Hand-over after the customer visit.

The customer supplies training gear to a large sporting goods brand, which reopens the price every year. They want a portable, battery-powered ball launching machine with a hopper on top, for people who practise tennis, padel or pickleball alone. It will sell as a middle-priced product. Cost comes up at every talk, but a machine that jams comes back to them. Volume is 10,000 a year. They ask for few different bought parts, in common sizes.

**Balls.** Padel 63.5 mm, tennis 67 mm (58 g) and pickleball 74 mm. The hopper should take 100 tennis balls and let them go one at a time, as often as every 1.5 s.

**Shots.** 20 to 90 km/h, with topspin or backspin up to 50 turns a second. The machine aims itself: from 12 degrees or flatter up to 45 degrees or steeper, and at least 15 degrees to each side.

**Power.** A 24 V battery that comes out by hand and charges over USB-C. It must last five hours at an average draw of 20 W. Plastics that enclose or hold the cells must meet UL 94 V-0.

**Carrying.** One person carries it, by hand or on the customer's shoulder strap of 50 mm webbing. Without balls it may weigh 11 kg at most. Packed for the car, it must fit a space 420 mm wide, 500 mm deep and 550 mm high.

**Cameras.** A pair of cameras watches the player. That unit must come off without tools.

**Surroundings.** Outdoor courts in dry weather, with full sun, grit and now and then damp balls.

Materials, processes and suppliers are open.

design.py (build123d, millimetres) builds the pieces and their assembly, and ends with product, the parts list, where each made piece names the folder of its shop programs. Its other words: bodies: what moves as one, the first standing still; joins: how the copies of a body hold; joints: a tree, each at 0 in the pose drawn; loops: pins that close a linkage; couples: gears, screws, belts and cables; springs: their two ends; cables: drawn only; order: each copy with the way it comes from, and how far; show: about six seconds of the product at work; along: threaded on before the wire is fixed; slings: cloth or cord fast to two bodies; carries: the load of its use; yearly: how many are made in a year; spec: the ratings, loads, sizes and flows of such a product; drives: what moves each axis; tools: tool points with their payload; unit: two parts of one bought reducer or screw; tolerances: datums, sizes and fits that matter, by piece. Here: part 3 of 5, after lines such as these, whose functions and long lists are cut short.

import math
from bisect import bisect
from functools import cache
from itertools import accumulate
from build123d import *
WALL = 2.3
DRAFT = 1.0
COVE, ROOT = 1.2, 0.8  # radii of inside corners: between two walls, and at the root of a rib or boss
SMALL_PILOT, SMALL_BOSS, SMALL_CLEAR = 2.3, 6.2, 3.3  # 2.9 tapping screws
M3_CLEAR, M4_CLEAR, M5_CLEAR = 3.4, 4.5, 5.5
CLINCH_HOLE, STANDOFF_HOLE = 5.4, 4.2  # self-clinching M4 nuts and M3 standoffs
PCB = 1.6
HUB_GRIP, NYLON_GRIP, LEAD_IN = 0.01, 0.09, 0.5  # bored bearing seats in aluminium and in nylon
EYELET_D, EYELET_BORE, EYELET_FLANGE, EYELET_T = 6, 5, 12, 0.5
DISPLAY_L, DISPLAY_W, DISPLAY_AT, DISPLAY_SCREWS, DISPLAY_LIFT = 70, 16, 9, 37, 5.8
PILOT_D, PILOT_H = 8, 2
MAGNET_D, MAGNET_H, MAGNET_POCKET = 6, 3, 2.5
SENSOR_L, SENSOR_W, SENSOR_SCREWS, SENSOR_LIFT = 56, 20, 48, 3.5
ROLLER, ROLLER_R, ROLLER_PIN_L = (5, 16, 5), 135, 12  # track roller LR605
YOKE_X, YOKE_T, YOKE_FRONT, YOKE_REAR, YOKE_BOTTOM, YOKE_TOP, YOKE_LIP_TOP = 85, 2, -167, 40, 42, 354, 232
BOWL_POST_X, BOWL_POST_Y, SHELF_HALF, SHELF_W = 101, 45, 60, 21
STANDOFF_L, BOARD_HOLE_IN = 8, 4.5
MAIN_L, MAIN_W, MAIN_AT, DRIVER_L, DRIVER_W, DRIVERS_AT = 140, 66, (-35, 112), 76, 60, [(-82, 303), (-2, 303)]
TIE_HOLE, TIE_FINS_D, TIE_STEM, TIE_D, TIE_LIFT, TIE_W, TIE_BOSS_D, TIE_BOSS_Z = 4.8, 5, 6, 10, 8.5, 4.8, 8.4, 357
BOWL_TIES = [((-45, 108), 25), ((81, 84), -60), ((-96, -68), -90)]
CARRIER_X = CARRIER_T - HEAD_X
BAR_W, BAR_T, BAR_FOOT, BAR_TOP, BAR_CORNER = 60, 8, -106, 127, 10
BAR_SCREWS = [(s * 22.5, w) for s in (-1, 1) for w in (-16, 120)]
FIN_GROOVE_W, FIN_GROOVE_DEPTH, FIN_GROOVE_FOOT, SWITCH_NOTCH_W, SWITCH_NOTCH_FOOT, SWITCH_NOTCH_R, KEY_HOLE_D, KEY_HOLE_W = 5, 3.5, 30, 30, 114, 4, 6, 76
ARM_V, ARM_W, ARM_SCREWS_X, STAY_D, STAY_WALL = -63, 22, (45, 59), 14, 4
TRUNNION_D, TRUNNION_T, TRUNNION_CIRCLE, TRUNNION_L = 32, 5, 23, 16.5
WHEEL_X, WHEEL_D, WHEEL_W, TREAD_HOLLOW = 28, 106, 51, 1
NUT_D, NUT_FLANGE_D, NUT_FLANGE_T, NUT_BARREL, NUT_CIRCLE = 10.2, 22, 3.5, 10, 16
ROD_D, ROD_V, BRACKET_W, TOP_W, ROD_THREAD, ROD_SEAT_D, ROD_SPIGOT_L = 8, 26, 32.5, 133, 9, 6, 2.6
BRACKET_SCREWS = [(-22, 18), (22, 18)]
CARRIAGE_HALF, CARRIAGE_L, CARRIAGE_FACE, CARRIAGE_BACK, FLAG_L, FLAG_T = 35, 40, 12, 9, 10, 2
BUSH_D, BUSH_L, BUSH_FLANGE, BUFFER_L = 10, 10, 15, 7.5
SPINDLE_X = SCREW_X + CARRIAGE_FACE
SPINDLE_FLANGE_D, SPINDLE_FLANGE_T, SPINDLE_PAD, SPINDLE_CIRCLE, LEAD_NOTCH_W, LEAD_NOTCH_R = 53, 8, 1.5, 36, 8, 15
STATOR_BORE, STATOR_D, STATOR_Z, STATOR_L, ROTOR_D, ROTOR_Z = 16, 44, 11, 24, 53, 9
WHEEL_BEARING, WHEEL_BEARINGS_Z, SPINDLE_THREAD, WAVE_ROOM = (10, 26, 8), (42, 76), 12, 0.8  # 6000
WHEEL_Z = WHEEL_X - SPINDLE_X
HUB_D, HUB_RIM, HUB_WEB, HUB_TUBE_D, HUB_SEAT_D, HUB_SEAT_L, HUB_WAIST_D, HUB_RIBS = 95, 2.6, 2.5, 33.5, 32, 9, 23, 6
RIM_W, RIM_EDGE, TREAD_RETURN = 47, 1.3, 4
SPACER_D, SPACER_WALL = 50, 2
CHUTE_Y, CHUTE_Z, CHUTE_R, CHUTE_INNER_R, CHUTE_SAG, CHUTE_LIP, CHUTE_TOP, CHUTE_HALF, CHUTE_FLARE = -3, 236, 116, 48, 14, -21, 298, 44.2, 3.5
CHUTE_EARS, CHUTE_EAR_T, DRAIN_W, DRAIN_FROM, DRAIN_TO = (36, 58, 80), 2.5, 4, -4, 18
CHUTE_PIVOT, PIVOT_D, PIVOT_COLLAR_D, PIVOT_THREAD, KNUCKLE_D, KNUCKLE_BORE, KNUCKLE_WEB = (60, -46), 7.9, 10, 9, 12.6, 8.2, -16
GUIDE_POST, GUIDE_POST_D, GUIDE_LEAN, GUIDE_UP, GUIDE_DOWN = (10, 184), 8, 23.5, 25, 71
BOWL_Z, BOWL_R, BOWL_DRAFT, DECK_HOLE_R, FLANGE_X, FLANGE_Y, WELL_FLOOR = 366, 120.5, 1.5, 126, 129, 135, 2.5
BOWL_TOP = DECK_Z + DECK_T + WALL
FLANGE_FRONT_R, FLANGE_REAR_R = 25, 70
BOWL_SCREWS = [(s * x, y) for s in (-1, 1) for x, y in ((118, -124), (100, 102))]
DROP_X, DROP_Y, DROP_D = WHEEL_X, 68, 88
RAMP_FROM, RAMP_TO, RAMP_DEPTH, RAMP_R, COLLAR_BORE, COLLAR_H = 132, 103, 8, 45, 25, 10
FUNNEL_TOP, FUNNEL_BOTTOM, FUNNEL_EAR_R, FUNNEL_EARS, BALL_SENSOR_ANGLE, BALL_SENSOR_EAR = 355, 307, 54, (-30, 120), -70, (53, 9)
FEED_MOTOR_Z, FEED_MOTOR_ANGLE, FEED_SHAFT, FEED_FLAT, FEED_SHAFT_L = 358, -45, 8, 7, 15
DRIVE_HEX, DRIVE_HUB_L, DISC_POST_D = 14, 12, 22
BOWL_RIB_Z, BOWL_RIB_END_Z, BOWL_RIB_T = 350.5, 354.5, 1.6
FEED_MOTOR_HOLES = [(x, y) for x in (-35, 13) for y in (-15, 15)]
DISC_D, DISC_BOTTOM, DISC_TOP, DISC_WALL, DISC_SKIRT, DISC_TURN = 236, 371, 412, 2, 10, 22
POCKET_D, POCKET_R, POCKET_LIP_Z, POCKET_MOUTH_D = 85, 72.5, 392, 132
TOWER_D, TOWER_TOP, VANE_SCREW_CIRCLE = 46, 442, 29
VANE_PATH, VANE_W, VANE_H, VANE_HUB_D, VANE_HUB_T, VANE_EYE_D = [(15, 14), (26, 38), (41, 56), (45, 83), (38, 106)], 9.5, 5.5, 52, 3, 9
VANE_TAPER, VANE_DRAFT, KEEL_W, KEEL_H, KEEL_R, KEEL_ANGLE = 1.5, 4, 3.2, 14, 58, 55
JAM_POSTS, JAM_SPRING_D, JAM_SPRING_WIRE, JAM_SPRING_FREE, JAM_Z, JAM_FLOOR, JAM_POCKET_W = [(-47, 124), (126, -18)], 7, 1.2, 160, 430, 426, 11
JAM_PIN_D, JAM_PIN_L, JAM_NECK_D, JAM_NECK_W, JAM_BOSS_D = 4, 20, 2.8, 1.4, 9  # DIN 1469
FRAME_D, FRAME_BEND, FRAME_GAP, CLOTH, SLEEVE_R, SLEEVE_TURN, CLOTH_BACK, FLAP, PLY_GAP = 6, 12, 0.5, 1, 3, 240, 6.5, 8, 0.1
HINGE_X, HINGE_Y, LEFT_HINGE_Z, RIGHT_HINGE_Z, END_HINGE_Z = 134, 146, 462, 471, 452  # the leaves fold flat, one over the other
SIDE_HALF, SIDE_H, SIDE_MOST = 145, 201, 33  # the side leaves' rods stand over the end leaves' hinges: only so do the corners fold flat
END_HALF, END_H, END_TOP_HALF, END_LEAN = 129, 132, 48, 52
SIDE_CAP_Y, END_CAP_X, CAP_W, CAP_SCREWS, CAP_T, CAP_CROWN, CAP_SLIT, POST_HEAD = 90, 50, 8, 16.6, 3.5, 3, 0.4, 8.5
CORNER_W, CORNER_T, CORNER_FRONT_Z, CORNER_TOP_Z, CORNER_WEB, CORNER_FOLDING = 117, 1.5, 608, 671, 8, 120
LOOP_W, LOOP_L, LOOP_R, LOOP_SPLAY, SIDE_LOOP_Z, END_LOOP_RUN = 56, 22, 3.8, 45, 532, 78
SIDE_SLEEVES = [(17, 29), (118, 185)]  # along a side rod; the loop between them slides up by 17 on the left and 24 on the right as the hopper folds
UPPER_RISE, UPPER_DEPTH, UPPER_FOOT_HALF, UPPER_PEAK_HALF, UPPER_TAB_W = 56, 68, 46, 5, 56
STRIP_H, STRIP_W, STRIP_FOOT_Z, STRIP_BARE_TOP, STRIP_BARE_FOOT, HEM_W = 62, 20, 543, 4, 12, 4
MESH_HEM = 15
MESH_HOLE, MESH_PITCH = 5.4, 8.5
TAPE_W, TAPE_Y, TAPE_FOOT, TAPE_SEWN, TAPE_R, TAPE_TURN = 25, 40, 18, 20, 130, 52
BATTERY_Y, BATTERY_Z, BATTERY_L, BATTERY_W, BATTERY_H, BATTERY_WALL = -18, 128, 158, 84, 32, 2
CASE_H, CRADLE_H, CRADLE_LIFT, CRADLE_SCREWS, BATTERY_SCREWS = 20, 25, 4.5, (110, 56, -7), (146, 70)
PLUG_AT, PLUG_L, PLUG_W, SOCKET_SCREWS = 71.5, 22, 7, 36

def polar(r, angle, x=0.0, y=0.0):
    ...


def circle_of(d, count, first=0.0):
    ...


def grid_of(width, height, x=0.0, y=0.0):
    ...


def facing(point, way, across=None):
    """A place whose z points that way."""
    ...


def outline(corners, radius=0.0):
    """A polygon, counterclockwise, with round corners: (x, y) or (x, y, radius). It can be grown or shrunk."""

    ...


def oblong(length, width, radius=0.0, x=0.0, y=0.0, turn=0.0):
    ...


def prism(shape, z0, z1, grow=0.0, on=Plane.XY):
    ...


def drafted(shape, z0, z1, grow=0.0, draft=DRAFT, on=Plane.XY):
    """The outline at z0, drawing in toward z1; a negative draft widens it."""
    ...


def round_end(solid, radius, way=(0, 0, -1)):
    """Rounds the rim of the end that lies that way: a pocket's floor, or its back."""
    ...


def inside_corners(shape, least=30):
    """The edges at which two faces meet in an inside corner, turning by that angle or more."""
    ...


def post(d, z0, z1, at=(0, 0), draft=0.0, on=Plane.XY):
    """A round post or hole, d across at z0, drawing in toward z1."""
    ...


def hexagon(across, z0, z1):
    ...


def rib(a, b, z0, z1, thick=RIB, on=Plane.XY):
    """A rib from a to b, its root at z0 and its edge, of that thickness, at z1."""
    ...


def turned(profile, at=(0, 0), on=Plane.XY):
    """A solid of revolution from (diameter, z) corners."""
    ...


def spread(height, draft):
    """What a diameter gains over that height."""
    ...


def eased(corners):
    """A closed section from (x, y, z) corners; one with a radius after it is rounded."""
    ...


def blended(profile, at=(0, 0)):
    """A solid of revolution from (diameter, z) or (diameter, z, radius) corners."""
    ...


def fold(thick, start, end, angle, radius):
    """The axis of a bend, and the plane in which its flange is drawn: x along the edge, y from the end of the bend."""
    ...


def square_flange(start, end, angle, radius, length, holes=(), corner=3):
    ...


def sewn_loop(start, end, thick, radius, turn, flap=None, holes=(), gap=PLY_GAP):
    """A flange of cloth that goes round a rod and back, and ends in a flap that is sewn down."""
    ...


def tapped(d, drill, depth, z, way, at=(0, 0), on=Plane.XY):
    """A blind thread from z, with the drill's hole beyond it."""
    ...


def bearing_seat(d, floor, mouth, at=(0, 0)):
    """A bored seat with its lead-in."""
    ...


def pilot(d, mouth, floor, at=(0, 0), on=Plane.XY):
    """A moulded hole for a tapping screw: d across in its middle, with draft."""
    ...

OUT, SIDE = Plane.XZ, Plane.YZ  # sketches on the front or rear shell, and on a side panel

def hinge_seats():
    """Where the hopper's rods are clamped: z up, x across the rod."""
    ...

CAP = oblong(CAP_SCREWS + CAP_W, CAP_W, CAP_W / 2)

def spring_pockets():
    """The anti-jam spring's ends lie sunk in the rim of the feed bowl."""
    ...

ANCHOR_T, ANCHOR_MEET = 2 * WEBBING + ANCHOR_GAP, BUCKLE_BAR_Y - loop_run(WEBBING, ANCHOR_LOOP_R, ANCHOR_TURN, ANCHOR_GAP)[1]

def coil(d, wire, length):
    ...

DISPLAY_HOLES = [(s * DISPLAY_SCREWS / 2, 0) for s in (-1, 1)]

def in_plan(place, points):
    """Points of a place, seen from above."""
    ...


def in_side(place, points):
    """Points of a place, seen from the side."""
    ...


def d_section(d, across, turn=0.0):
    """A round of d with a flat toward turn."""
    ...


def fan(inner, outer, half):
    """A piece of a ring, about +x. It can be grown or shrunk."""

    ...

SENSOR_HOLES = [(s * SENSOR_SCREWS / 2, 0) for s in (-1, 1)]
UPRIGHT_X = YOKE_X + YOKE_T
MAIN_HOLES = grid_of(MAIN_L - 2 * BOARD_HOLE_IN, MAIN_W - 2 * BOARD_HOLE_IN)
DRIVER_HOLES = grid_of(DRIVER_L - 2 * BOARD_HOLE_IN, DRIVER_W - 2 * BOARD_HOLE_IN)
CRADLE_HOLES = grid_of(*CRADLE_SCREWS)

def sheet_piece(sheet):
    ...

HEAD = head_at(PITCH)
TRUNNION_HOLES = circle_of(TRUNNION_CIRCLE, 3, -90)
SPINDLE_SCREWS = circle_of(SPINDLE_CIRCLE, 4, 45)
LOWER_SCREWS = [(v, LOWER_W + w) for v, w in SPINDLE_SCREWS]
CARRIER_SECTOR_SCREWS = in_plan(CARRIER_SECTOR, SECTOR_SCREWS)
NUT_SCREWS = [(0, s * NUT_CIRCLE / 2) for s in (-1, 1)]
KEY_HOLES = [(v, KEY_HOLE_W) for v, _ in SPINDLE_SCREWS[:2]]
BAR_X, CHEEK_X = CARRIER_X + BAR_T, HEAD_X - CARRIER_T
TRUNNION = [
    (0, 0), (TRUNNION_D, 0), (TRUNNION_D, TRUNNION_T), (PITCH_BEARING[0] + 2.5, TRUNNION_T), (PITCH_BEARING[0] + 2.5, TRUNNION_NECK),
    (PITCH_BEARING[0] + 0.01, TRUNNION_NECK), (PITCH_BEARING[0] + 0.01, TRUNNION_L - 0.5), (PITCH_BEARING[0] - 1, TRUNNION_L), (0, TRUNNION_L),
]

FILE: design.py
def make_backbone():
    """Carries the ball's squeeze from the lower wheel to the rods. A key reaches the upper spindle's screws through two of its plain holes;
    three more clear the tips of the sector's screws"""
    with BuildPart() as bar:
        with BuildSketch():
            with Locations((0, BAR_FOOT)):
                Rectangle(BAR_W, BAR_TOP - BAR_FOOT, align=(Align.CENTER, Align.MIN))
            chamfer(vertices().group_by(Axis.Y)[0], BAR_CORNER)
            with Locations((0, SWITCH_NOTCH_FOOT)):
                RectangleRounded(SWITCH_NOTCH_W, 30, SWITCH_NOTCH_R, align=(Align.CENTER, Align.MIN), mode=Mode.SUBTRACT)
        extrude(amount=BAR_T)
        with BuildSketch(Plane.XY.offset(BAR_T)):
            SlotCenterPoint((0, BAR_TOP), (0, FIN_GROOVE_FOOT), FIN_GROOVE_W)
        extrude(amount=-FIN_GROOVE_DEPTH, mode=Mode.SUBTRACT)
        for d, points in ((M4_CLEAR, LOWER_SCREWS + CARRIER_SECTOR_SCREWS), (4, BAR_SCREWS + BRACKET_SCREWS), (KEY_HOLE_D, KEY_HOLES)):
            with Locations(*points):
                Hole(d / 2)
    return bar.part


def make_trunnion():
    """A pitch pivot with a pilot for the head; the right one holds the encoder's magnet"""
    with BuildPart() as trunnion:
        add([turned(TRUNNION), turned([(0, -PILOT_H), (PILOT_D - 1, -PILOT_H), (PILOT_D, 0.5 - PILOT_H), (PILOT_D, 0), (0, 0)])])
        add([post(MAGNET_D + 0.1, TRUNNION_L - MAGNET_POCKET, TRUNNION_L), *(post(3, 0, TRUNNION_T, at) for at in TRUNNION_HOLES)], mode=Mode.SUBTRACT)
    return trunnion.part


ROD_L, ROD_PLAY, ROD_SPIGOT_D = TOP_W - BRACKET_W, 0.02, ROD_SEAT_D - 0.04


def make_guide_rod():
    """A spigot at each end locates it, in the carrier and in the bracket."""
    with BuildPart() as rod:
        add([post(ROD_D - ROD_PLAY, 0, ROD_L), post(ROD_SPIGOT_D, -ROD_SPIGOT_L, ROD_L + ROD_SPIGOT_L)])
        chamfer([face.outer_wire().edge() for face in rod.faces().filter_by(Axis.Z)], 0.3)
        add([tapped(4, 3.3, ROD_THREAD, -ROD_SPIGOT_L, 1), tapped(4, 3.3, ROD_THREAD, ROD_L + ROD_SPIGOT_L, -1)], mode=Mode.SUBTRACT)
    return rod.part


CARRIAGE_SECTION = [(x, s * v) for s, side in ((1, 1), (-1, -1)) for x, v in [
    (CARRIAGE_FACE, CARRIAGE_HALF - 2), (CARRIAGE_FACE - 2, CARRIAGE_HALF), (3 - CARRIAGE_BACK, CARRIAGE_HALF), (-CARRIAGE_BACK, CARRIAGE_HALF - 3),
    (-CARRIAGE_BACK, FLAG_T / 2), (-CARRIAGE_BACK - FLAG_L, FLAG_T / 2)][::side]]
NUT_THREAD = 8


def make_carriage():
    """Carries the upper wheel on the rods. The fin at its back breaks the zero switch's beam"""
    top, face = CARRIAGE_L / 2, Plane.YZ
    with BuildPart() as carriage:
        with BuildSketch():
            Polygon(*CARRIAGE_SECTION, align=None)
            with Locations((0, -ROD_V), (0, ROD_V)):
                Circle(BUSH_D / 2, mode=Mode.SUBTRACT)
            Circle(NUT_D / 2 + 0.1, mode=Mode.SUBTRACT)
        extrude(amount=top, both=True)
        add([post(M4_CLEAR, -CARRIAGE_BACK, CARRIAGE_FACE, at, on=face) for at in SPINDLE_SCREWS], mode=Mode.SUBTRACT)
        add([post(PILOT_D + 0.1, CARRIAGE_FACE - PILOT_H - 1, CARRIAGE_FACE, on=face), *(tapped(3, 2.5, NUT_THREAD, top, -1, at) for at in NUT_SCREWS)], mode=Mode.SUBTRACT)
    return carriage.part


SPINDLE_END, SPINDLE_SHOULDER = WHEEL_BEARINGS_Z[1] + WHEEL_BEARING[2], WHEEL_BEARINGS_Z[0] - WAVE_ROOM
WHEEL_SPINDLE = [
    (0, -PILOT_H), (PILOT_D - 1, -PILOT_H), (PILOT_D, 0.5 - PILOT_H), (PILOT_D, 0), (SPACER_D - 2 * SPACER_WALL - 0.4, 0), (SPACER_D - 2 * SPACER_WALL - 0.4, SPINDLE_PAD),
    (SPINDLE_FLANGE_D, SPINDLE_PAD), (SPINDLE_FLANGE_D, SPINDLE_FLANGE_T), (STATOR_BORE + 6, SPINDLE_FLANGE_T), (STATOR_BORE + 6, STATOR_Z),
    (STATOR_BORE + 0.05, STATOR_Z), (STATOR_BORE + 0.05, STATOR_Z + STATOR_L), (WHEEL_BEARING[0] + 4, STATOR_Z + STATOR_L + 1), (WHEEL_BEARING[0] + 4, SPINDLE_SHOULDER),
    (WHEEL_BEARING[0] - 0.01, SPINDLE_SHOULDER), (WHEEL_BEARING[0] - 0.01, SPINDLE_END - 0.5), (WHEEL_BEARING[0] - 1, SPINDLE_END), (0, SPINDLE_END),
]


@cache
def make_wheel_spindle():
    """Stands still and carries the stator and both wheel bearings, whose inner rings slide on it against a wave washer. The leads are potted in the notch."""
    with BuildPart() as spindle:
        add(turned(WHEEL_SPINDLE))
        add([tapped(5, 4.2, SPINDLE_THREAD, SPINDLE_END, -1), *(post(4, 0, SPINDLE_FLANGE_T, at) for at in SPINDLE_SCREWS)], mode=Mode.SUBTRACT)
        add(prism(oblong(30, LEAD_NOTCH_W, LEAD_NOTCH_W / 2, LEAD_NOTCH_R + 15), 0, SPINDLE_FLANGE_T), mode=Mode.SUBTRACT)
    return spindle.part


def tube(d, wall, length):
    with BuildPart() as piece:
        with BuildSketch():
            Circle(d / 2)
            Circle(d / 2 - wall, mode=Mode.SUBTRACT)
        extrude(amount=length)
    return piece.part


SPACER_L = SPINDLE_X + SPINDLE_PAD - BAR_X
STAY_L = CHEEK_X - SPINDLE_X - SPINDLE_END


def make_wheel_spacer():
    return tube(SPACER_D, SPACER_WALL, SPACER_L)


def make_wheel_stay():
    return tube(STAY_D, STAY_WALL, STAY_L)


HUB_DRAFT, HUB_STOCK, ROTOR_PLAY = 1.2, 0.5, 0.04
HUB_SEATS = WHEEL_BEARINGS_Z[0] + WHEEL_BEARING[2] - WHEEL_Z, WHEEL_BEARINGS_Z[1] - WHEEL_Z


def rim_rebate(z):
    """The step inside the rim's edge, out to z: (diameter, z). The tread hooks into it."""
    floor, d = RIM_W / 2 - TREAD_RETURN, HUB_D - 2 * RIM_EDGE
    return [(HUB_D - 2 * HUB_RIM, floor), (d - 0.05 * TREAD_RETURN, floor), (d + 0.05 * (z - RIM_W / 2), z)]


def hub_casting():
    """The wheel's hub as cast, about its middle plane, where the die parts."""
    half, lean, inside, cast_d = WHEEL_W / 2, WHEEL_W / 2 * math.tan(math.radians(HUB_DRAFT)), HUB_D - 2 * HUB_RIM - 0.7, HUB_D + 2 * HUB_STOCK
    web = [(HUB_TUBE_D + 2 * lean, HUB_WEB / 2 + 1.2), (HUB_TUBE_D + 2 * lean + 2.4, HUB_WEB / 2), (inside - 2.4, HUB_WEB / 2), (inside, HUB_WEB / 2 + 1.2)]
    bore = WHEEL_BEARING[1] - 2 * HUB_STOCK
    side = [(bore - lean, HUB_SEATS[1] + HUB_STOCK), (bore, half), (HUB_TUBE_D, half), *web, *rim_rebate(RIM_W / 2 + HUB_STOCK), (cast_d, RIM_W / 2 + HUB_STOCK)]
    profile = [(HUB_WAIST_D - lean, 0), (HUB_WAIST_D, HUB_SEATS[1] + HUB_STOCK), *side, (cast_d + 2 * lean, 0)]
    ribs = [drafted(oblong((HUB_D - HUB_TUBE_D) / 2 - 1, 2.2, 0, *polar((HUB_D + HUB_TUBE_D) / 4 - 1.5, way), way), 0, s * 8, draft=2.5) for way in range(0, 360, 360 // HUB_RIBS) for s in (-1, 1)]
    return turned(profile + [(d, -z) for d, z in profile[-2:0:-1]]).fuse(*ribs)

@cache
def make_wheel_hub():
    """Die-cast; its rim is machined true with the bearing seats and the rotor's seat. The bearings go in with retaining compound: a tighter seat would close their play."""
    half, bore, collar = WHEEL_W / 2, WHEEL_BEARING[1] - HUB_GRIP, HUB_SEAT_D - ROTOR_PLAY
    with BuildPart() as hub:
        add(hub_casting())
        add(post(HUB_D, -RIM_W / 2, RIM_W / 2).fuse(post(HUB_D / 2, -half, half)), mode=Mode.INTERSECT)
        add([bearing_seat(bore, seat, s * half) for s, seat in zip((-1, 1), HUB_SEATS)], mode=Mode.SUBTRACT)
        add(turned([(collar - 2 * LEAD_IN, -half), (40, -half), (40, HUB_SEAT_L - half), (collar, HUB_SEAT_L - half), (collar, LEAD_IN - half)]), mode=Mode.SUBTRACT)
    return hub.part


def make_tread(stock=0.0):
    """Polyurethane, moulded onto the primed rim and round both its edges, then skimmed true; slightly hollow, so that it centres the ball.
    Each wheel is then balanced with its rotor to G 6.3, by dabs of balancing compound inside the rim, which aren't drawn"""
    half, r = WHEEL_W / 2, WHEEL_D / 2 + stock
    side = [(r, half - 2 - stock), (r - 2 - stock, half), (HUB_D / 2 - HUB_RIM + 0.15, half), *((d / 2, z) for d, z in rim_rebate(RIM_W / 2)), (HUB_D / 2, RIM_W / 2)]
    with BuildPart() as tread:
        with BuildSketch(Plane.XZ):
            with BuildLine():
                Polyline(*side, *((x, -z) for x, z in side[::-1]))
                ThreePointArc(side[0], (r - TREAD_HOLLOW, 0), (r, -side[0][1]))
            make_face()
        revolve(axis=Axis.Z)
    return tread.part


# ======================================================================== Chute

CHUTE_AXIS = Axis((0, CHUTE_Y, CHUTE_Z), (1, 0, 0))
CHUTE_SCREWS = [polar(CHUTE_R + 6.5, angle - 90, CHUTE_Y, CHUTE_Z) for angle in CHUTE_EARS]
KNUCKLE = in_side(HEAD * SIDE.location, [CHUTE_PIVOT])[0]
KNUCKLE_ENDS = {-1: WHEEL_X - CHUTE_HALF, 1: CHEEK_X - 0.3}
PIVOT_L, PIVOT_COLLAR_L = CHEEK_X - CARRIER_X, KNUCKLE_ENDS[-1] - 0.2 - CARRIER_X


def along_chute(section, lip=CHUTE_LIP, top=CHUTE_TOP, side=0):
    """Sweeps a section of (x, radius) corners from the lip round the bend and straight up. On that side the straight flares, to pass outside the funnel."""
    flare = CHUTE_FLARE * (top - CHUTE_Z) / (CHUTE_TOP - CHUTE_Z)
    foot = eased([(x, CHUTE_Y + r, CHUTE_Z, *cove) for x, r, *cove in section])
    mouth = eased([(x + side * flare * (side * (x - WHEEL_X) > 0), CHUTE_Y + r + abs(side) * flare, top, *cove) for x, r, *cove in section])
    return Solid.revolve(Face(foot).rotate(CHUTE_AXIS, lip - 90), 90 - lip, CHUTE_AXIS).fuse(Solid.make_loft([foot, mouth], ruled=True))


def chute_trough(side):
    """One half of the V-shaped trough, with its side wall. The halves meet in the wheels' plane. The ball's fall carries it over the lip into the nip."""
    wall, lean = WHEEL_X + side * CHUTE_HALF, WALL / math.cos(math.atan(CHUTE_SAG / CHUTE_HALF))
    return along_chute([(WHEEL_X, CHUTE_R), (wall, CHUTE_R - CHUTE_SAG, COVE), (wall, CHUTE_INNER_R), (wall + side * WALL, CHUTE_INNER_R), (wall + side * WALL, CHUTE_R - CHUTE_SAG + lean - 0.7), (WHEEL_X, CHUTE_R + lean)], side=side)


def chute_ears(side):
    return [prism(oblong(10, 8, 3, *polar(CHUTE_R + 5.6, angle - 90, CHUTE_Y, CHUTE_Z), angle - 90), WHEEL_X, WHEEL_X + side * CHUTE_EAR_T, on=SIDE) for angle in CHUTE_EARS]


def chute_knuckle(side):
    """A tube for the pivot, on a web under the lip."""
    end, wall = KNUCKLE_ENDS[side], WHEEL_X + side * CHUTE_HALF
    web = rib(polar(CHUTE_R - CHUTE_SAG, KNUCKLE_WEB - 90, CHUTE_Y, CHUTE_Z), KNUCKLE, WHEEL_X, end, 1.8, SIDE)
    room = along_chute([(WHEEL_X, CHUTE_R + 1), (wall, CHUTE_R - CHUTE_SAG + 1), (wall, CHUTE_INNER_R), (WHEEL_X, CHUTE_INNER_R)], CHUTE_LIP - 5)
    return [web.cut(room), post(KNUCKLE_D, end, WHEEL_X, KNUCKLE, -0.6, SIDE)]


def knuckle_bore(side, grow=0.0):
    return post(KNUCKLE_BORE + grow, KNUCKLE_ENDS[side], WHEEL_X, KNUCKLE, -0.55, SIDE)


def chute_drain():
    """A slit in the seam, at the lowest place, lets water and grit out."""
    slit = Pos(CHUTE_Y, CHUTE_Z) * Rot(0, 0, (DRAIN_FROM + DRAIN_TO) / 2 - 90) * prism(fan(CHUTE_R - 5, CHUTE_R + 5, (DRAIN_TO - DRAIN_FROM) / 2), WHEEL_X - DRAIN_W / 2, WHEEL_X + DRAIN_W / 2)
    return SIDE.location * slit


@cache
def make_right_chute():
    with BuildPart() as chute:
        add([chute_trough(-1), *chute_ears(-1), *chute_knuckle(-1), *(post(SMALL_BOSS, WHEEL_X - 1, WHEEL_X - 8, at, DRAFT, SIDE) for at in CHUTE_SCREWS)])
        add([knuckle_bore(-1), chute_drain(), *(pilot(SMALL_PILOT, WHEEL_X, WHEEL_X - 8, at, SIDE) for at in CHUTE_SCREWS)], mode=Mode.SUBTRACT)
    return chute.part


@cache
def make_left_chute():
    """With the post that runs in the left upright's slot."""
    wall, tip = WHEEL_X + CHUTE_HALF + WALL, UPRIGHT_X + 2
    with BuildPart() as chute:
        add([chute_trough(1), *chute_ears(1), *chute_knuckle(1), post(GUIDE_POST_D + 1, YOKE_X - 1, wall - 1, GUIDE_POST, -DRAFT, SIDE)])
        add(turned([(0, YOKE_X - 1), (GUIDE_POST_D, YOKE_X - 1), (GUIDE_POST_D, tip - 1), (GUIDE_POST_D - 1, tip), (0, tip)], GUIDE_POST, SIDE))
        add([knuckle_bore(1), chute_drain(), pilot(GUIDE_POST_D - 3.6, tip, wall, GUIDE_POST, SIDE), *(post(SMALL_CLEAR, WHEEL_X, WHEEL_X + CHUTE_EAR_T, at, on=SIDE) for at in CHUTE_SCREWS)], mode=Mode.SUBTRACT)
    return chute.part


CHUTE_PIN = [(0, 0), (PIVOT_COLLAR_D, 0), (PIVOT_COLLAR_D, PIVOT_COLLAR_L), (PIVOT_D, PIVOT_COLLAR_L), (PIVOT_D, PIVOT_L - LEAD_IN), (PIVOT_D - 2 * LEAD_IN, PIVOT_L), (0, PIVOT_L)]


def make_chute_pivot():
    """Screwed between carrier and cheek; its shoulder keeps the chute in the wheels' plane."""
    with BuildPart() as pivot:
        add(turned(CHUTE_PIN))
        add([tapped(4, 3.3, PIVOT_THREAD, 0, 1), tapped(4, 3.3, PIVOT_THREAD, PIVOT_L, -1)], mode=Mode.SUBTRACT)
    return pivot.part


# ======================================================================== Feeder

DROP = (DROP_X, DROP_Y)
FEED_MOTOR = Pos(0, 0, FEED_MOTOR_Z) * Rot(0, 0, FEED_MOTOR_ANGLE)
BOWL_WELLS = [(at, YOKE_TOP) for at in grid_of(2 * BOWL_POST_X, 2 * BOWL_POST_Y)] + [(at, FEED_MOTOR_Z) for at in in_plan(FEED_MOTOR, FEED_MOTOR_HOLES)]
FUNNEL_SCREWS = [polar(FUNNEL_EAR_R, angle, *DROP) for angle in FUNNEL_EARS]
BALL_SENSOR = Pos(*DROP, FUNNEL_TOP) * Rot(0, 0, BALL_SENSOR_ANGLE)
BALL_SENSOR_SCREW = in_plan(BALL_SENSOR, [BALL_SENSOR_EAR])[0]
VANE_SCREWS = circle_of(VANE_SCREW_CIRCLE, 4, 45)
SHAFT_TOP = FEED_MOTOR_Z + FEED_SHAFT_L


def bowl_ribs():
    """Three deep ribs round the feed motor carry the heap to the uprights; they rise toward the wall, over the shelves"""
    under, reach = BOWL_Z - WALL, BOWL_R - 4
    front, left, slant = -31, 30, -25
    half = math.sqrt(reach**2 - front**2)
    runs = [((-half, front), (half, front)), ((left, -math.sqrt(reach**2 - left**2)), (left, DROP_Y - DROP_D / 2 - 1)), in_plan(FEED_MOTOR, [(-math.sqrt(reach**2 - slant**2), slant), (slant - front * math.sqrt(2), slant)])]
    room = turned([(0, BOWL_RIB_Z), (140, BOWL_RIB_Z), (176, BOWL_RIB_END_Z), (300, BOWL_RIB_END_Z), (300, BOWL_Z), (0, BOWL_Z)]).cut(post(DROP_D + 8, FUNNEL_TOP + 0.5, BOWL_RIB_Z - 1, DROP, -45))
    return [rib(a, b, under + 0.5, BOWL_RIB_Z - 1, BOWL_RIB_T) & room for a, b in runs]


def bowl_ramp(grow=0.0):
    """A groove in the floor that falls toward the drop hole: on it a pickleball passes under the anti-jam spring, and a ball of 80 pushes it aside a little"""
    start, end = Vector(*polar(POCKET_R, RAMP_FROM), BOWL_Z), Vector(*polar(POCKET_R, RAMP_TO), BOWL_Z - RAMP_DEPTH)
    along = Plane(start, x_dir=(end - start).cross(Vector(0, 0, 1)), z_dir=end - start)
    return post(2 * (RAMP_R + grow), -15, (end - start).length + 22, (0, -RAMP_R), on=along) & prism(oblong(400, 400), FUNNEL_TOP + 0.5, BOWL_Z - grow / 2)


JAM_PIN_Z = JAM_Z + 1.5 * JAM_NECK_W - JAM_PIN_L


@cache
def make_feed_bowl():
    """The well that the disc runs in. It stands on the uprights and carries feed motor, funnel and anti-jam spring. A collar keeps water from the motor's shaft."""
    under, flange = BOWL_Z - WALL, BOWL_TOP - WALL
    hung, ties = [*FUNNEL_SCREWS, BALL_SENSOR_SCREW], [at for at, _ in BOWL_TIES]
    rim = outline([(-FLANGE_X, -FLANGE_Y, FLANGE_FRONT_R), (FLANGE_X, -FLANGE_Y, FLANGE_FRONT_R), (FLANGE_X, FLANGE_Y, FLANGE_REAR_R), (-FLANGE_X, FLANGE_Y, FLANGE_REAR_R)])
    inner, outer, collar, lip = 2 * BOWL_R, 2 * (BOWL_R + WALL), COLLAR_BORE + 4, BOWL_Z + COLLAR_H
    body = [(0, under), (outer, under, COVE + WALL), (outer + spread(flange - under, BOWL_DRAFT), flange, ROOT), (2 * outer, flange), (2 * outer, BOWL_TOP), (0, BOWL_TOP)]
    well = [(0, lip), (collar, lip), (collar + spread(COLLAR_H, DRAFT), BOWL_Z, COVE), (inner, BOWL_Z, COVE), (inner + spread(BOWL_TOP - BOWL_Z, BOWL_DRAFT), BOWL_TOP), (0, BOWL_TOP)]
    with BuildPart() as bowl:
        add(blended(body) & prism(rim, under - 1, BOWL_TOP + 1))
        add([*(post(13, z, under, at, -DRAFT) for at, z in BOWL_WELLS), *bowl_ribs()])
        fillet(inside_corners(bowl.part), ROOT)
        add([post(DROP_D + 2 * WALL, FUNNEL_TOP, under + 1, DROP, -DRAFT), bowl_ramp(WALL)])
        add([solid for pocket in spring_pockets() for solid in (drafted(pocket, JAM_FLOOR - WALL, flange, WALL, -DRAFT), prism(pocket, flange, BOWL_TOP, 2 * WALL))])
        add([blended(well), *(drafted(pocket, JAM_FLOOR, BOWL_TOP, 0, -DRAFT) for pocket in spring_pockets())], mode=Mode.SUBTRACT)
        add([post(SMALL_BOSS, FUNNEL_TOP, under, at, -DRAFT) for at in hung])
        add([post(JAM_BOSS_D, JAM_PIN_Z - 2, JAM_FLOOR - 1, at, -DRAFT) for at in JAM_POSTS] + [post(TIE_BOSS_D, TIE_BOSS_Z, BOWL_Z - 0.5, at, -DRAFT) for at in ties])
        cuts = [post(DROP_D, FUNNEL_TOP, BOWL_Z, DROP, -DRAFT), bowl_ramp(), post(COLLAR_BORE, under, BOWL_Z + COLLAR_H, draft=-0.6), *(post(SMALL_CLEAR, flange, BOWL_TOP, at) for at in BOWL_SCREWS)]
        cuts += [cut for at, z in BOWL_WELLS for cut in (round_end(post(8.8, z + WELL_FLOOR, BOWL_Z, at, -DRAFT), ROOT / 2), post(M4_CLEAR, z, z + WELL_FLOOR, at))]
        cuts += [pilot(SMALL_PILOT, FUNNEL_TOP, under, at) for at in hung] + [post(JAM_PIN_D - 0.08, JAM_PIN_Z, JAM_FLOOR, at) for at in JAM_POSTS] + [post(TIE_HOLE, TIE_BOSS_Z, under, at) for at in ties]
        add(cuts + [prism(CAP, flange - seat.origin.Z, 0, 1, seat) for seat in hinge_seats()], mode=Mode.SUBTRACT)
    return bowl.part


def funnel_notch():
    return drafted(oblong(12, 10, 0, *polar(DROP_D / 2, BALL_SENSOR_ANGLE), BALL_SENSOR_ANGLE), 0, -12, draft=3)


def make_funnel():
    """Leads the ball from the drop hole into the chute; the ball sensor looks through the notch"""
    with BuildPart() as funnel:
        add(post(DROP_D + 4.4, 0, FUNNEL_BOTTOM - FUNNEL_TOP, draft=1.5))
        add([prism(oblong(14, 10, 3, *polar(FUNNEL_EAR_R - 2.5, angle), angle), -2.5, 0) for angle in FUNNEL_EARS])
        add([post(DROP_D + 0.4, 0, FUNNEL_BOTTOM - FUNNEL_TOP, draft=1.5), *(post(SMALL_CLEAR, -3, 0, polar(FUNNEL_EAR_R, angle)) for angle in FUNNEL_EARS)], mode=Mode.SUBTRACT)
        add(funnel_notch(), mode=Mode.SUBTRACT)
    return funnel.part


def disc_pockets(grow=0.0):
    flare = (POCKET_MOUTH_D - POCKET_D) / (DISC_TOP - POCKET_LIP_Z)
    lip, foot = POCKET_LIP_Z - 0.45 * grow, POCKET_D + 2 * grow
    profile = [(0, DISC_BOTTOM - 2), (foot, DISC_BOTTOM - 2), (foot + 0.8, lip), (foot + 0.8 + flare * (DISC_TOP + 1 - lip), DISC_TOP + 1), (0, DISC_TOP + 1)]
    return [turned(profile, at) for at in circle_of(2 * POCKET_R, 4)]


@cache
def make_feed_disc():
    """Four flared pockets round a tower, hollow from below; the tower's post ends in a hexagon socket.
    Balls from 62 up go one at a time out of a full hopper; smaller ones can slip past the spring, and are put in singly."""
    wall, hub = DISC_WALL, BOWL_Z - 3
    with BuildPart() as disc:
        add(post(DISC_D, DISC_TOP, DISC_BOTTOM, draft=0.6))
        add(disc_pockets(), mode=Mode.SUBTRACT)
        add(round_end(post(TOWER_D + 2, DISC_BOTTOM, TOWER_TOP, draft=0.7), COVE, (0, 0, 1)))
        under = post(DISC_D - 2 * wall, DISC_BOTTOM, DISC_TOP - wall, draft=0.6).fuse(post(DISC_D + 2, DISC_BOTTOM, DISC_TOP - DISC_SKIRT))
        room = under.cut(*disc_pockets(wall)).fuse(post(TOWER_D + 2 - 2 * wall, DISC_BOTTOM, TOWER_TOP - wall, draft=0.7))
        add(room, mode=Mode.SUBTRACT)
        add(post(DISC_POST_D, hub, TOWER_TOP - 1, draft=-0.6))
        fillet([edge for edge in inside_corners(disc.part) if edge.length > 15], wall / 2)
        add([post(SMALL_BOSS, TOWER_TOP - 8, TOWER_TOP - 1, at, -DRAFT) for at in VANE_SCREWS])
        add([round_end(post(DISC_POST_D - 2 * wall, SHAFT_TOP + WELL_FLOOR, TOWER_TOP, draft=-0.6), wall / 2), post(M4_CLEAR, SHAFT_TOP, SHAFT_TOP + WELL_FLOOR), *(pilot(SMALL_PILOT, TOWER_TOP, TOWER_TOP - 8, at) for at in VANE_SCREWS)], mode=Mode.SUBTRACT)
        add(hexagon(DRIVE_HEX + 0.1, hub, SHAFT_TOP), mode=Mode.SUBTRACT)
    return disc.part


DRIVE_HUB_BORE = d_section(FEED_SHAFT + 0.06, FEED_FLAT + 0.06)


def make_drive_hub():
    """Takes the torque from the flat of the feed motor's shaft and spreads it over the disc's socket"""
    with BuildPart() as hub:
        with BuildSketch():
            RegularPolygon(DRIVE_HEX / 2, 6, major_radius=False)
            fillet(vertices(), 0.5)
            add(DRIVE_HUB_BORE, mode=Mode.SUBTRACT)
        extrude(amount=DRIVE_HUB_L)
    return hub.part


def gate_reliefs():
    """Room under the vanes for the disc's gate mark, whichever way they are screwed on."""
    return [post(7, 0, 0.8, at, 10) for at in circle_of(VANE_SCREW_CIRCLE, 4)]


def vane(width, taper=0.0, share=1.0):
    """That share of an arm's length, seen from above. It can be grown or shrunk."""
    path = Edge.make_spline([Vector(*p) for p in VANE_PATH])

    def wire(grow=0.0):
        spots = [(path @ (share * k / 8), (path % (share * k / 8)).cross(Vector(0, 0, 1)) * ((width - taper * k / 8) / 2 + grow)) for k in range(9)]
        flanks = [Edge.make_spline([p + side * s for p, side in spots], parameters=list(range(9))) for s in (1, -1)]
        tip = Edge.make_three_point_arc(flanks[0] @ 1, path @ share + (path % share) * ((width - taper) / 2 + grow), flanks[1] @ 1)
        return Wire([flanks[0], tip, flanks[1], Edge.make_line(flanks[1] @ 0, flanks[0] @ 0)])

    return wire


@cache
def make_stirring_vanes():
    """Four stiff arms that keep the heap from bridging. The hub is a cap over the disc's tower, and a keel props each arm as far out as the anti-jam spring allows:
    under a quarter of the heap an arm sinks by 1, and it runs 8.5 above the spring."""
    wedge = Rot(0, 0, KEEL_ANGLE) * prism(outline([(0, 1), (0, -KEEL_H), (VANE_HUB_D / 2 - 2, -KEEL_H), (KEEL_R, -1), (KEEL_R, 1)]), -VANE_HUB_D, VANE_HUB_D, on=Plane.XZ)
    arm = drafted(vane(VANE_W, VANE_TAPER), 0, VANE_H, draft=VANE_DRAFT).fuse(drafted(vane(KEEL_W, share=0.5), 0, -KEEL_H - 1) & wedge).solid()
    with BuildPart() as vanes:
        with PolarLocations(0, 4):
            add(arm.fillet(ROOT, inside_corners(arm)))
        add([post(VANE_HUB_D, 0, z, draft=DRAFT) for z in (VANE_HUB_T, -KEEL_H)])
        add([post(SMALL_CLEAR, 0, VANE_HUB_T, at) for at in VANE_SCREWS] + [post(VANE_SCREW_CIRCLE + 8, VANE_HUB_T, VANE_H, draft=-10)], mode=Mode.SUBTRACT)
        add([*gate_reliefs(), post(VANE_EYE_D, 0, VANE_HUB_T), round_end(post(TOWER_D + 0.6, 0, -KEEL_H, draft=-DRAFT), ROOT, (0, 0, 1))], mode=Mode.SUBTRACT)
    return vanes.part


JAM_SPRING_L = math.dist(*JAM_POSTS) - JAM_PIN_D - 0.2


def make_anti_jam_spring():
    """Stretched over the drop hole with 45 N, it holds back a second ball, which it meets below the middle and lifts out of the pocket. Its hooks, 4.6 inside, lie in the necks of two pins, and aren't drawn"""
    return coil(JAM_SPRING_D, JAM_SPRING_WIRE, JAM_SPRING_L)


# ======================================================================== Battery

CRADLE = SIDE.offset(UPRIGHT_X + CRADLE_LIFT).location * Pos(BATTERY_Y, BATTERY_Z)
BATTERY = CRADLE * Pos(0, 0, BATTERY_WALL)
BATTERY_SHAPE = oblong(BATTERY_L, BATTERY_W, 8)
BATTERY_HOLES = grid_of(*BATTERY_SCREWS)
SOCKET_HOLES = [(PLUG_AT, s * SOCKET_SCREWS / 2) for s in (-1, 1)]
PACK_LAMPS, PACK_BUTTON, PACK_USB = [(-10 + 8 * k, 20) for k in range(4)], (-24, 20), (40, -18)
LID_STEP, HOOK, HOOK_W, HOOK_TOP, THUMB_TAB, LOW_WALL, FINGER_W, FINGER_DEPTH = 1.2, 1.9, 16, 3, 14, 6, 44, 15
LID_SHAPE = oblong(BATTERY_L - 2 * HOOK, BATTERY_W - 2 * LID_STEP, 7)


def cradle_notches():
    """The slots beside both arms, the low end that the battery tips over, and a gap for the fingers in each long wall."""
    top = CRADLE_H + BATTERY_WALL
    slots = [drafted(oblong(10, 5, 0, k * BATTERY_L / 2, s * (HOOK_W + 5) / 2), top, BATTERY_WALL + 1, 0, 3) for s in (-1, 1) for k in (-1, 1)]
    low = [drafted(oblong(20, BATTERY_W / 2, 0, -BATTERY_L / 2, s * (HOOK_W + 2 + BATTERY_W / 2) / 2), top, BATTERY_WALL + LOW_WALL, 0, 3) for s in (-1, 1)]
    return slots + low + [drafted(oblong(FINGER_W, 16, 0, 0, s * BATTERY_W / 2), top, top - FINGER_DEPTH, 0, 10) for s in (-1, 1)]


@cache
def make_battery_cradle():
    """A tray on the left upright. A sprung hook at each end clicks over the battery's step; the thumb pushes the long one aside, and that end lifts off the socket."""
    wall, end, step, top = BATTERY_WALL, BATTERY_L / 2 + 0.3, BATTERY_WALL + CASE_H + 0.1, CRADLE_H + BATTERY_WALL
    barb = [(end + 1, step), (end, step), (end - HOOK, step + 0.1), (end - HOOK, step + 1.2), (end + 0.3, top + HOOK_TOP - 0.5), (end + 1, top + HOOK_TOP - 0.5)]
    with BuildPart() as cradle:
        add(round_end(drafted(BATTERY_SHAPE, 0, top, wall + 0.05, -0.6), 1.5 * wall))
        add([post(13, -CRADLE_LIFT, 0, at, -DRAFT) for at in CRADLE_HOLES] + [post(SMALL_BOSS, -CRADLE_LIFT, 0, at, -DRAFT) for at in SOCKET_HOLES])
        fillet(inside_corners(cradle.part), ROOT)
        add(round_end(drafted(BATTERY_SHAPE, wall, top, 0.1, -0.6), wall / 2), mode=Mode.SUBTRACT)
        add(cradle_notches(), mode=Mode.SUBTRACT)
        for s, rise in ((-1, HOOK_TOP), (1, THUMB_TAB)):
            add(drafted(oblong(wall - 0.1, HOOK_W - 0.4, 0, s * (end + 1.05)), top, top + rise, draft=0.6))
            add(prism(outline([(s * x, z) for x, z in barb][::-s]), -HOOK_W / 2 + 2, HOOK_W / 2 - 2, on=OUT))
        cuts = [cut for at in CRADLE_HOLES for cut in (round_end(post(8.8, WELL_FLOOR - CRADLE_LIFT, wall, at, -DRAFT), ROOT / 2), post(M4_CLEAR, -CRADLE_LIFT, 0, at))]
        cuts += [prism(oblong(PLUG_W + 1, PLUG_L + 1, 1, PLUG_AT), 0, wall), prism(oblong(80, 48, 8, -5), 0, wall), *(prism(oblong(4.4, HOOK_W - 2, 0, s * (end - 2.3)), 0, 1.5 * wall) for s in (-1, 1))]
        add(cuts + [pilot(SMALL_PILOT, -CRADLE_LIFT, wall, at) for at in SOCKET_HOLES], mode=Mode.SUBTRACT)
    return cradle.part


@cache
def make_battery_case():
    wall = BATTERY_WALL
    with BuildPart() as case:
        add(round_end(drafted(BATTERY_SHAPE, 0, CASE_H, -0.2, -0.6), 1.5 * wall))
        add(round_end(drafted(BATTERY_SHAPE, wall, CASE_H, -0.2 - wall, -0.6), wall / 2).cut(*(post(10.6, 0, CASE_H, at, 0.6) for at in BATTERY_HOLES)), mode=Mode.SUBTRACT)
        add([cut for at in BATTERY_HOLES for cut in (post(6.8, 0, CASE_H - 2.5, at, 0.6), post(SMALL_CLEAR, 0, CASE_H, at))], mode=Mode.SUBTRACT)
        add(prism(oblong(PLUG_W + 1, PLUG_L + 1, 1, PLUG_AT), 0, wall), mode=Mode.SUBTRACT)
    return case.part


@cache
def make_battery_lid():
    """With the openings for the pack's four lamps, its button and its USB-C socket."""
    wall, top = BATTERY_WALL, BATTERY_H
    with BuildPart() as lid:
        add(drafted(LID_SHAPE, CASE_H, top))
        fillet(lid.faces().sort_by(Axis.Z)[-1].edges(), 1.5 * wall)
        add(round_end(drafted(LID_SHAPE, CASE_H, top - wall, -wall), wall / 2, (0, 0, 1)).cut(*(post(SMALL_BOSS + 0.6, CASE_H, top, at, -DRAFT) for at in BATTERY_HOLES)), mode=Mode.SUBTRACT)
        openings = [post(3, top - wall, top, at) for at in PACK_LAMPS] + [post(7.4, top - wall, top, PACK_BUTTON), prism(oblong(9.4, 3.8, 1.6, *PACK_USB), top - wall, top)]
        add(openings + [pilot(SMALL_PILOT, CASE_H, top - wall - 1, at) for at in BATTERY_HOLES], mode=Mode.SUBTRACT)
    return lid.part


# ======================================================================== Hopper

SIDE_LEAF = [(-SIDE_HALF, 0), (SIDE_HALF, 0), (SIDE_HALF, SIDE_H), (-SIDE_HALF, SIDE_H)]  # x along the hinge, z toward the balls
END_LEAF = [(-END_HALF, 0), (END_HALF, 0), (END_TOP_HALF, END_H), (-END_TOP_HALF, END_H)]
HALF_TURN = Rot(0, 0, 180)
SIDE_LEAVES = [facing((s * HINGE_X, 0, z), (-s, 0, 0), (0, -s, 0)) for s, z in ((1, LEFT_HINGE_Z), (-1, RIGHT_HINGE_Z))]
FRONT_LEAF = facing((0, -HINGE_Y, END_HINGE_Z), (0, *polar(1, END_LEAN)), (-1, 0, 0))
END_LEAVES = [FRONT_LEAF, HALF_TURN * FRONT_LEAF]
END_SLANT = math.dist(END_LEAF[1], END_LEAF[2])


def leaf_frame(corners):
    """A rod bent round a leaf; its ends meet in the middle of the hinge side."""
    with BuildPart() as frame:
        with BuildLine() as path:
            FilletPolyline((FRAME_GAP / 2, 0), *corners[1:], corners[0], (-FRAME_GAP / 2, 0), radius=FRAME_BEND)
        with BuildSketch(Plane.YZ.offset(FRAME_GAP / 2)):
            Circle(FRAME_D / 2)
        sweep(path=path.line)
    return frame.part


def make_side_frame():
    return leaf_frame(SIDE_LEAF)


def make_end_frame():
    return leaf_frame(END_LEAF)


def sleeved(corners, backs, sleeves, radius):
    """Cloth between rods: each edge is set back from its rod, but for the tabs that are sewn round it. Gives the outline and its sleeves."""
    points = [Vector(*c) for c in corners]
    ways = [(points[(k + 1) % len(points)] - p).normalized() for k, p in enumerate(points)]
    edge, flanges = [], []
    for k, (p, way) in enumerate(zip(points, ways)):
        corner = p + (way * backs[k - 1] - ways[k - 1] * backs[k]) / ways[k - 1].cross(way).Z
        edge.append((corner.X, corner.Y, radius[k]))
        back = Vector(-way.Y, way.X) * backs[k]
        for a, b in ((p + way * start, p + way * end) for start, end in sleeves[k]):
            edge += [(q.X, q.Y) for q in (a + back, a, b, b + back)]
            flanges.append(sewn_loop((a.X, a.Y), (b.X, b.Y), CLOTH, SLEEVE_R, -SLEEVE_TURN))
    return edge, flanges


def mesh_sheet(corners, cap_at, cap_room, slant_sleeves):
    """A mesh panel. Its sleeves leave room for the hinge caps and for the corner leaves' loops."""
    half, top, height, slant = corners[1][0], corners[2][0], corners[2][1], math.dist(corners[1], corners[2])
    end = half - (18 if top == half else 28)
    hinge = [(half + a, half + b) for a, b in ((-end, -cap_at - 9), (9 - cap_at, cap_at - 9), (cap_at + 9, end))]
    sleeves = [hinge, slant_sleeves, [(18, 2 * top - 18)], [(slant - b, slant - a) for a, b in slant_sleeves[::-1]]]
    edge, flanges = sleeved(corners, [cap_room, *[CLOTH_BACK] * 3], sleeves, [0.5, 0.5, 4, 4])
    step, reach, holes = MESH_PITCH / math.sqrt(2), MESH_HOLE / math.sqrt(2), []
    for row in range(int((height - cap_room - 4 - MESH_HEM - 2 * reach) / step) + 1):
        y = cap_room + 4 + reach + row * step
        room = half - (half - top) * y / height - MESH_HEM * slant / height - reach
        holes += [[(x + reach, y), (x, y + reach), (x - reach, y), (x, y - reach)] for x in (k * step for k in range(-30, 31) if (k + row) % 2 == 0) if abs(x) < room]
    return CLOTH, edge, [], flanges, holes


def side_mesh_sheet():
    return mesh_sheet(SIDE_LEAF, SIDE_CAP_Y, 13, SIDE_SLEEVES)


def end_mesh_sheet():
    return mesh_sheet(END_LEAF, END_CAP_X, 19, [(29, END_LOOP_RUN - LOOP_W / 2 - 3), (END_LOOP_RUN + LOOP_W / 2 + 3, END_SLANT - 12)])


@cache
def make_side_mesh():
    return sheet_piece(side_mesh_sheet())


@cache
def make_end_mesh():
    return sheet_piece(end_mesh_sheet())


END_FOOT, END_TOP = ((FRONT_LEAF * Pos(-x, y)).position for x, y in ((END_HALF, 0), (END_TOP_HALF, END_H)))  # where the front leaf's left rod begins and ends
CORNER_WAY = Vector(END_TOP.X - END_FOOT.X, END_TOP.Y - END_FOOT.Y).normalized()
CORNER_RISE = math.asin((END_TOP.Z - END_FOOT.Z) / END_SLANT)
CORNER_START = (END_FOOT - Vector(HINGE_X, -SIDE_HALF)).dot(CORNER_WAY)  # from the side leaf's rod to the slanted rod's foot
CORNER_FOOT = END_HINGE_Z - CORNER_START * math.tan(CORNER_RISE)
LOOP_HALF = CLOTH + PLY_GAP / 2  # from a loop's middle plane to its face


def corner_plane(side):
    """The upright plane through the slanted rod of a front corner: x runs from the side leaf's rod to the front, y up."""
    way, start = Vector(side * CORNER_WAY.X, CORNER_WAY.Y), END_FOOT - CORNER_WAY * CORNER_START
    return facing((side * start.X, start.Y, 0), way.cross(Vector(0, 0, 1)), way)


def corner_sheet():
    """A stiff plate between two loops of cloth. Folded, its rods come up to 5.5 nearer each other; the loops' free cloth gives 8."""
    corners = [(0, CORNER_FOOT), (CORNER_W, CORNER_FOOT + math.tan(CORNER_RISE) * CORNER_W), (CORNER_W, CORNER_FRONT_Z), (0, CORNER_TOP_Z)]
    return CORNER_T, sleeved(corners, [CORNER_WEB, 0, 0, CORNER_WEB], [[]] * 4, [9, 5, 3, 6])[0], [], [], []


def make_corner_leaf():
    return sheet_piece(corner_sheet())


def loop_sheet():
    """Its two plies part alike round the rod, which runs along x, so the corner leaf can turn right over. One row of stitches closes it and holds it to the leaf."""
    half, (c, s) = LOOP_W / 2, polar(1, LOOP_SPLAY)
    run = (LOOP_R * c - 2 * CLOTH * (1 - c) - PLY_GAP / 2) / s
    meet, edge = (LOOP_R + 2 * CLOTH) * s + run * c, ((LOOP_W, run), (0, run))
    back = *square_flange(*edge, -180 - 2 * LOOP_SPLAY, LOOP_R, run, corner=0), square_flange(*edge, -LOOP_SPLAY, CLOTH, LOOP_L - meet, corner=0)
    out = *square_flange((half, -meet), (-half, -meet), -LOOP_SPLAY, CLOTH, run, corner=0), back
    return CLOTH, [(-half, -LOOP_L), (half, -LOOP_L), (half, -meet), (-half, -meet)], [], [out], []


def make_corner_loop():
    return sheet_piece(loop_sheet())


CORNER_FACE = Plane(corner_plane(1) * Pos(0, 0, -LOOP_HALF))
UPPER_SEAM = CORNER_FACE.from_local_coords((CORNER_W - 5, 0))
UPPER_PEAK = Vector(UPPER_PEAK_HALF, UPPER_SEAM.Y + UPPER_DEPTH)
UPPER_WAY = (UPPER_SEAM - UPPER_PEAK).normalized()
UPPER_FOOT = UPPER_PEAK + UPPER_WAY * ((UPPER_FOOT_HALF - UPPER_PEAK_HALF) / UPPER_WAY.X)
UPPER_SLOPE = math.degrees(math.atan2(UPPER_RISE, UPPER_PEAK.Y - UPPER_FOOT.Y))
UPPER_LEAF = Pos(0, UPPER_FOOT.Y, END_TOP.Z + SLEEVE_R + CLOTH + 2 * CLOTH * (1 - math.cos(math.radians(UPPER_SLOPE)))) * Rot(UPPER_SLOPE, 0, 0)
UPPER_CREASE = (UPPER_FOOT_HALF, 0), (UPPER_PEAK_HALF, math.hypot(UPPER_RISE, UPPER_PEAK.Y - UPPER_FOOT.Y))
UPPER_FOLD, STRIP_TURN = Plane(UPPER_LEAF).z_dir.get_angle(UPPER_WAY.cross(Vector(0, 0, 1))), UPPER_WAY.get_angle(-CORNER_WAY)
UPPER_WING = Plane(UPPER_LEAF * fold(CLOTH, *UPPER_CREASE, UPPER_FOLD, CLOTH)[1].location)
WING_BACK = UPPER_WING.offset(CLOTH).origin
STRIP_BEND = WING_BACK - UPPER_WAY * (CORNER_FACE.to_local_coords(WING_BACK).Z / CORNER_FACE.z_dir.dot(UPPER_WAY) + 2 * CLOTH * math.tan(math.radians(STRIP_TURN / 2)))
UPPER_STRIP = Plane((STRIP_BEND.X, STRIP_BEND.Y, STRIP_FOOT_Z + STRIP_H / 2), x_dir=UPPER_WAY.cross(UPPER_WING.z_dir), z_dir=UPPER_WING.z_dir)


def upper_sheet():
    """The creased leaf over an end leaf: a middle field, two hemmed wings, and a tab to the top sleeve. It is flat when the hopper is fully open."""
    (foot, peak), crease = UPPER_CREASE, math.dist(*UPPER_CREASE)
    top, low = (tuple(UPPER_WING.to_local_coords(Vector(STRIP_BEND.X, STRIP_BEND.Y, z) - UPPER_WAY * bare))[:2] for z, bare in ((CORNER_FRONT_Z, STRIP_BARE_TOP), (STRIP_FOOT_Z, STRIP_BARE_FOOT)))
    other = [(crease - x, y) for x, y in (low, top)]
    wings = [(foot, peak, UPPER_FOLD, CLOTH, [(0, 0), (crease, 0), top, low], (), square_flange(top, low, -180, CLOTH, HEM_W, corner=0)),
             ((-peak[0], peak[1]), (-foot[0], 0), UPPER_FOLD, CLOTH, [(0, 0), (crease, 0), *other], (), square_flange(*other, -180, CLOTH, HEM_W, corner=0))]
    tab = square_flange((-UPPER_TAB_W / 2, 0), (UPPER_TAB_W / 2, 0), UPPER_SLOPE, CLOTH, UPPER_FOOT.Y - END_TOP.Y + 2)
    return CLOTH, [(-foot[0], 0), foot, peak, (-peak[0], peak[1])], [], [*wings, tab], []


def strip_sheet():
    """Hinges a wing of the upper leaf to a corner leaf; it is sewn behind both."""
    half = STRIP_H / 2
    return CLOTH, [(-half, -STRIP_W), (half, -STRIP_W), (half, 0), (-half, 0)], [], [square_flange((half, 0), (-half, 0), STRIP_TURN, CLOTH, FLAP, corner=0)], []


def make_upper_strip():
    return sheet_piece(strip_sheet())


def make_upper_leaf():
    return sheet_piece(upper_sheet())


def tape_sheet():
    """Hook-and-loop tape that holds the folded hopper shut, by its hooks in the right leaf's mesh; it hangs free here."""
    half = TAPE_W / 2
    return CLOTH, [(-half, 0, 3), (half, 0, 3), (half, TAPE_SEWN), (-half, TAPE_SEWN)], [], [square_flange((half, TAPE_SEWN), (-half, TAPE_SEWN), -TAPE_TURN, TAPE_R, 8, corner=5)], []

def make_closing_tape():
    return sheet_piece(tape_sheet())


# ======================================================================== Circuit boards, bare


def board(length, width, holes):
    with BuildPart() as bare:
        with BuildSketch():
            RectangleRounded(length, width, 2)
            with Locations(*holes):
                Circle(1.6, mode=Mode.SUBTRACT)
        extrude(amount=PCB)
    return bare.part


def make_main_board():
    return board(MAIN_L, MAIN_W, MAIN_HOLES)


def make_wheel_driver_board():
    return board(DRIVER_L, DRIVER_W, DRIVER_HOLES)


def make_angle_encoder_board():
    return board(SENSOR_L, SENSOR_W, SENSOR_HOLES)


def make_charge_display_board():
    return board(DISPLAY_L, DISPLAY_W, DISPLAY_HOLES)


# ======================================================================== Bought parts


def solid_piece(*solids, less=()):
    with BuildPart() as piece:
        add(list(solids))
        if less:
            add(list(less), mode=Mode.SUBTRACT)
    return piece.part


def block(length, width, z0, z1, x=0.0, y=0.0, radius=0.0):
    return prism(oblong(length, width, radius, x, y), z0, z1)


def ring(bore, outside, z0, z1):
    return solid_piece(post(outside, z0, z1), less=[post(bore, z0, z1)])


@cache
def make_tapping_screw(d, length):
    head, high = {2.9: (5.5, 2.4), 3.5: (6.6, 2.9)}[d]
    cross = [prism(oblong(0.55 * head, 0.22 * d, turn=turn), 0.4 * high, high) for turn in (0, 90)]
    return solid_piece(turned([(0, -length), (0.2 * d, -length), (d, 0.8 * d - length), (d, 0), (head, 0), (head, 0.58 * high), (0.66 * head, high), (0, high)]), less=cross)


@cache
def make_button_screw(d, length):
    head, high, key = {3: (5.7, 1.65, 2), 4: (7.6, 2.2, 2.5), 5: (9.5, 2.75, 3)}[d]
    return solid_piece(turned([(0, -length), (0.77 * d, -length), (d, 0.12 * d - length), (d, 0), (head, 0), (head, 0.15 * high), (0.8 * head, 0.62 * high), (0.45 * head, high), (0, high)]), less=[hexagon(key, 0.35 * high, high)])


@cache
def make_cap_screw(d, length):
    head = 1.5 * d + 1
    return solid_piece(turned([(0, -length), (0.77 * d, -length), (d, 0.12 * d - length), (d, 0), (head, 0), (head, 0.9 * d), (0.9 * head, d), (0, d)]), less=[hexagon(0.75 * d, 0.45 * d, d)])


@cache
def make_clinch_nut(d):
    body, high, shank = {3: (6.3, 1.5, STANDOFF_HOLE), 4: (7.9, 2, CLINCH_HOLE)}[d]
    return solid_piece(post(body, 0, high), post(shank, -0.9, 0), less=[post(d, -1, high)])


def make_standoff():
    return ring(3, STANDOFF_HOLE, 0, STANDOFF_L)


def make_lock_nut(d):
    across, body, high = {4: (7, 3.2, 5), 6: (10, 5.2, 7)}[d]
    return solid_piece(hexagon(across, 0, body), post(0.94 * across, body, high, draft=15), less=[post(d, 0, high)])


def make_large_washer(d):
    return ring(*{3: (3.2, 9, 0, 0.8), 4: (4.3, 16, 0, PENNY_T), 5: (5.3, 15, 0, 1)}[d])


def make_eyelet():
    """Drawn set; its rolled rim is drawn flush with its washer"""
    return solid_piece(post(EYELET_FLANGE, -EYELET_T, 0), post(EYELET_D, 0, ANCHOR_T + EYELET_T), less=[post(EYELET_BORE, -EYELET_T, ANCHOR_T + EYELET_T)])


def make_wave_washer():
    """Drawn 0.2 higher than its room; free, it stands 1.6 high."""
    wave = [Vector(x, 0, WAVE_ROOM / 2 * (1 + math.cos(math.pi * x / 3.75))) for x in (k * 3.75 / 4 for k in range(-9, 10))]
    faces = [Edge.make_spline([p + Vector(0, -9, z) for p in wave]) for z in (0, 0.2)]
    strip = Solid.extrude(Face(Wire([*faces, *(Edge.make_line(faces[0] @ t, faces[1] @ t) for t in (0, 1))])), (0, 18, 0))
    return solid_piece(strip & post(14.6, -1, 2), less=[post(WHEEL_BEARING[0] + 0.3, -1, 2)])


def make_roller_pin():
    return solid_piece(turned([(0, 0), (ROLLER[0] - 1, 0), (ROLLER[0], 0.5), (ROLLER[0], ROLLER_PIN_L - 0.5), (ROLLER[0] - 1, ROLLER_PIN_L), (0, ROLLER_PIN_L)]))
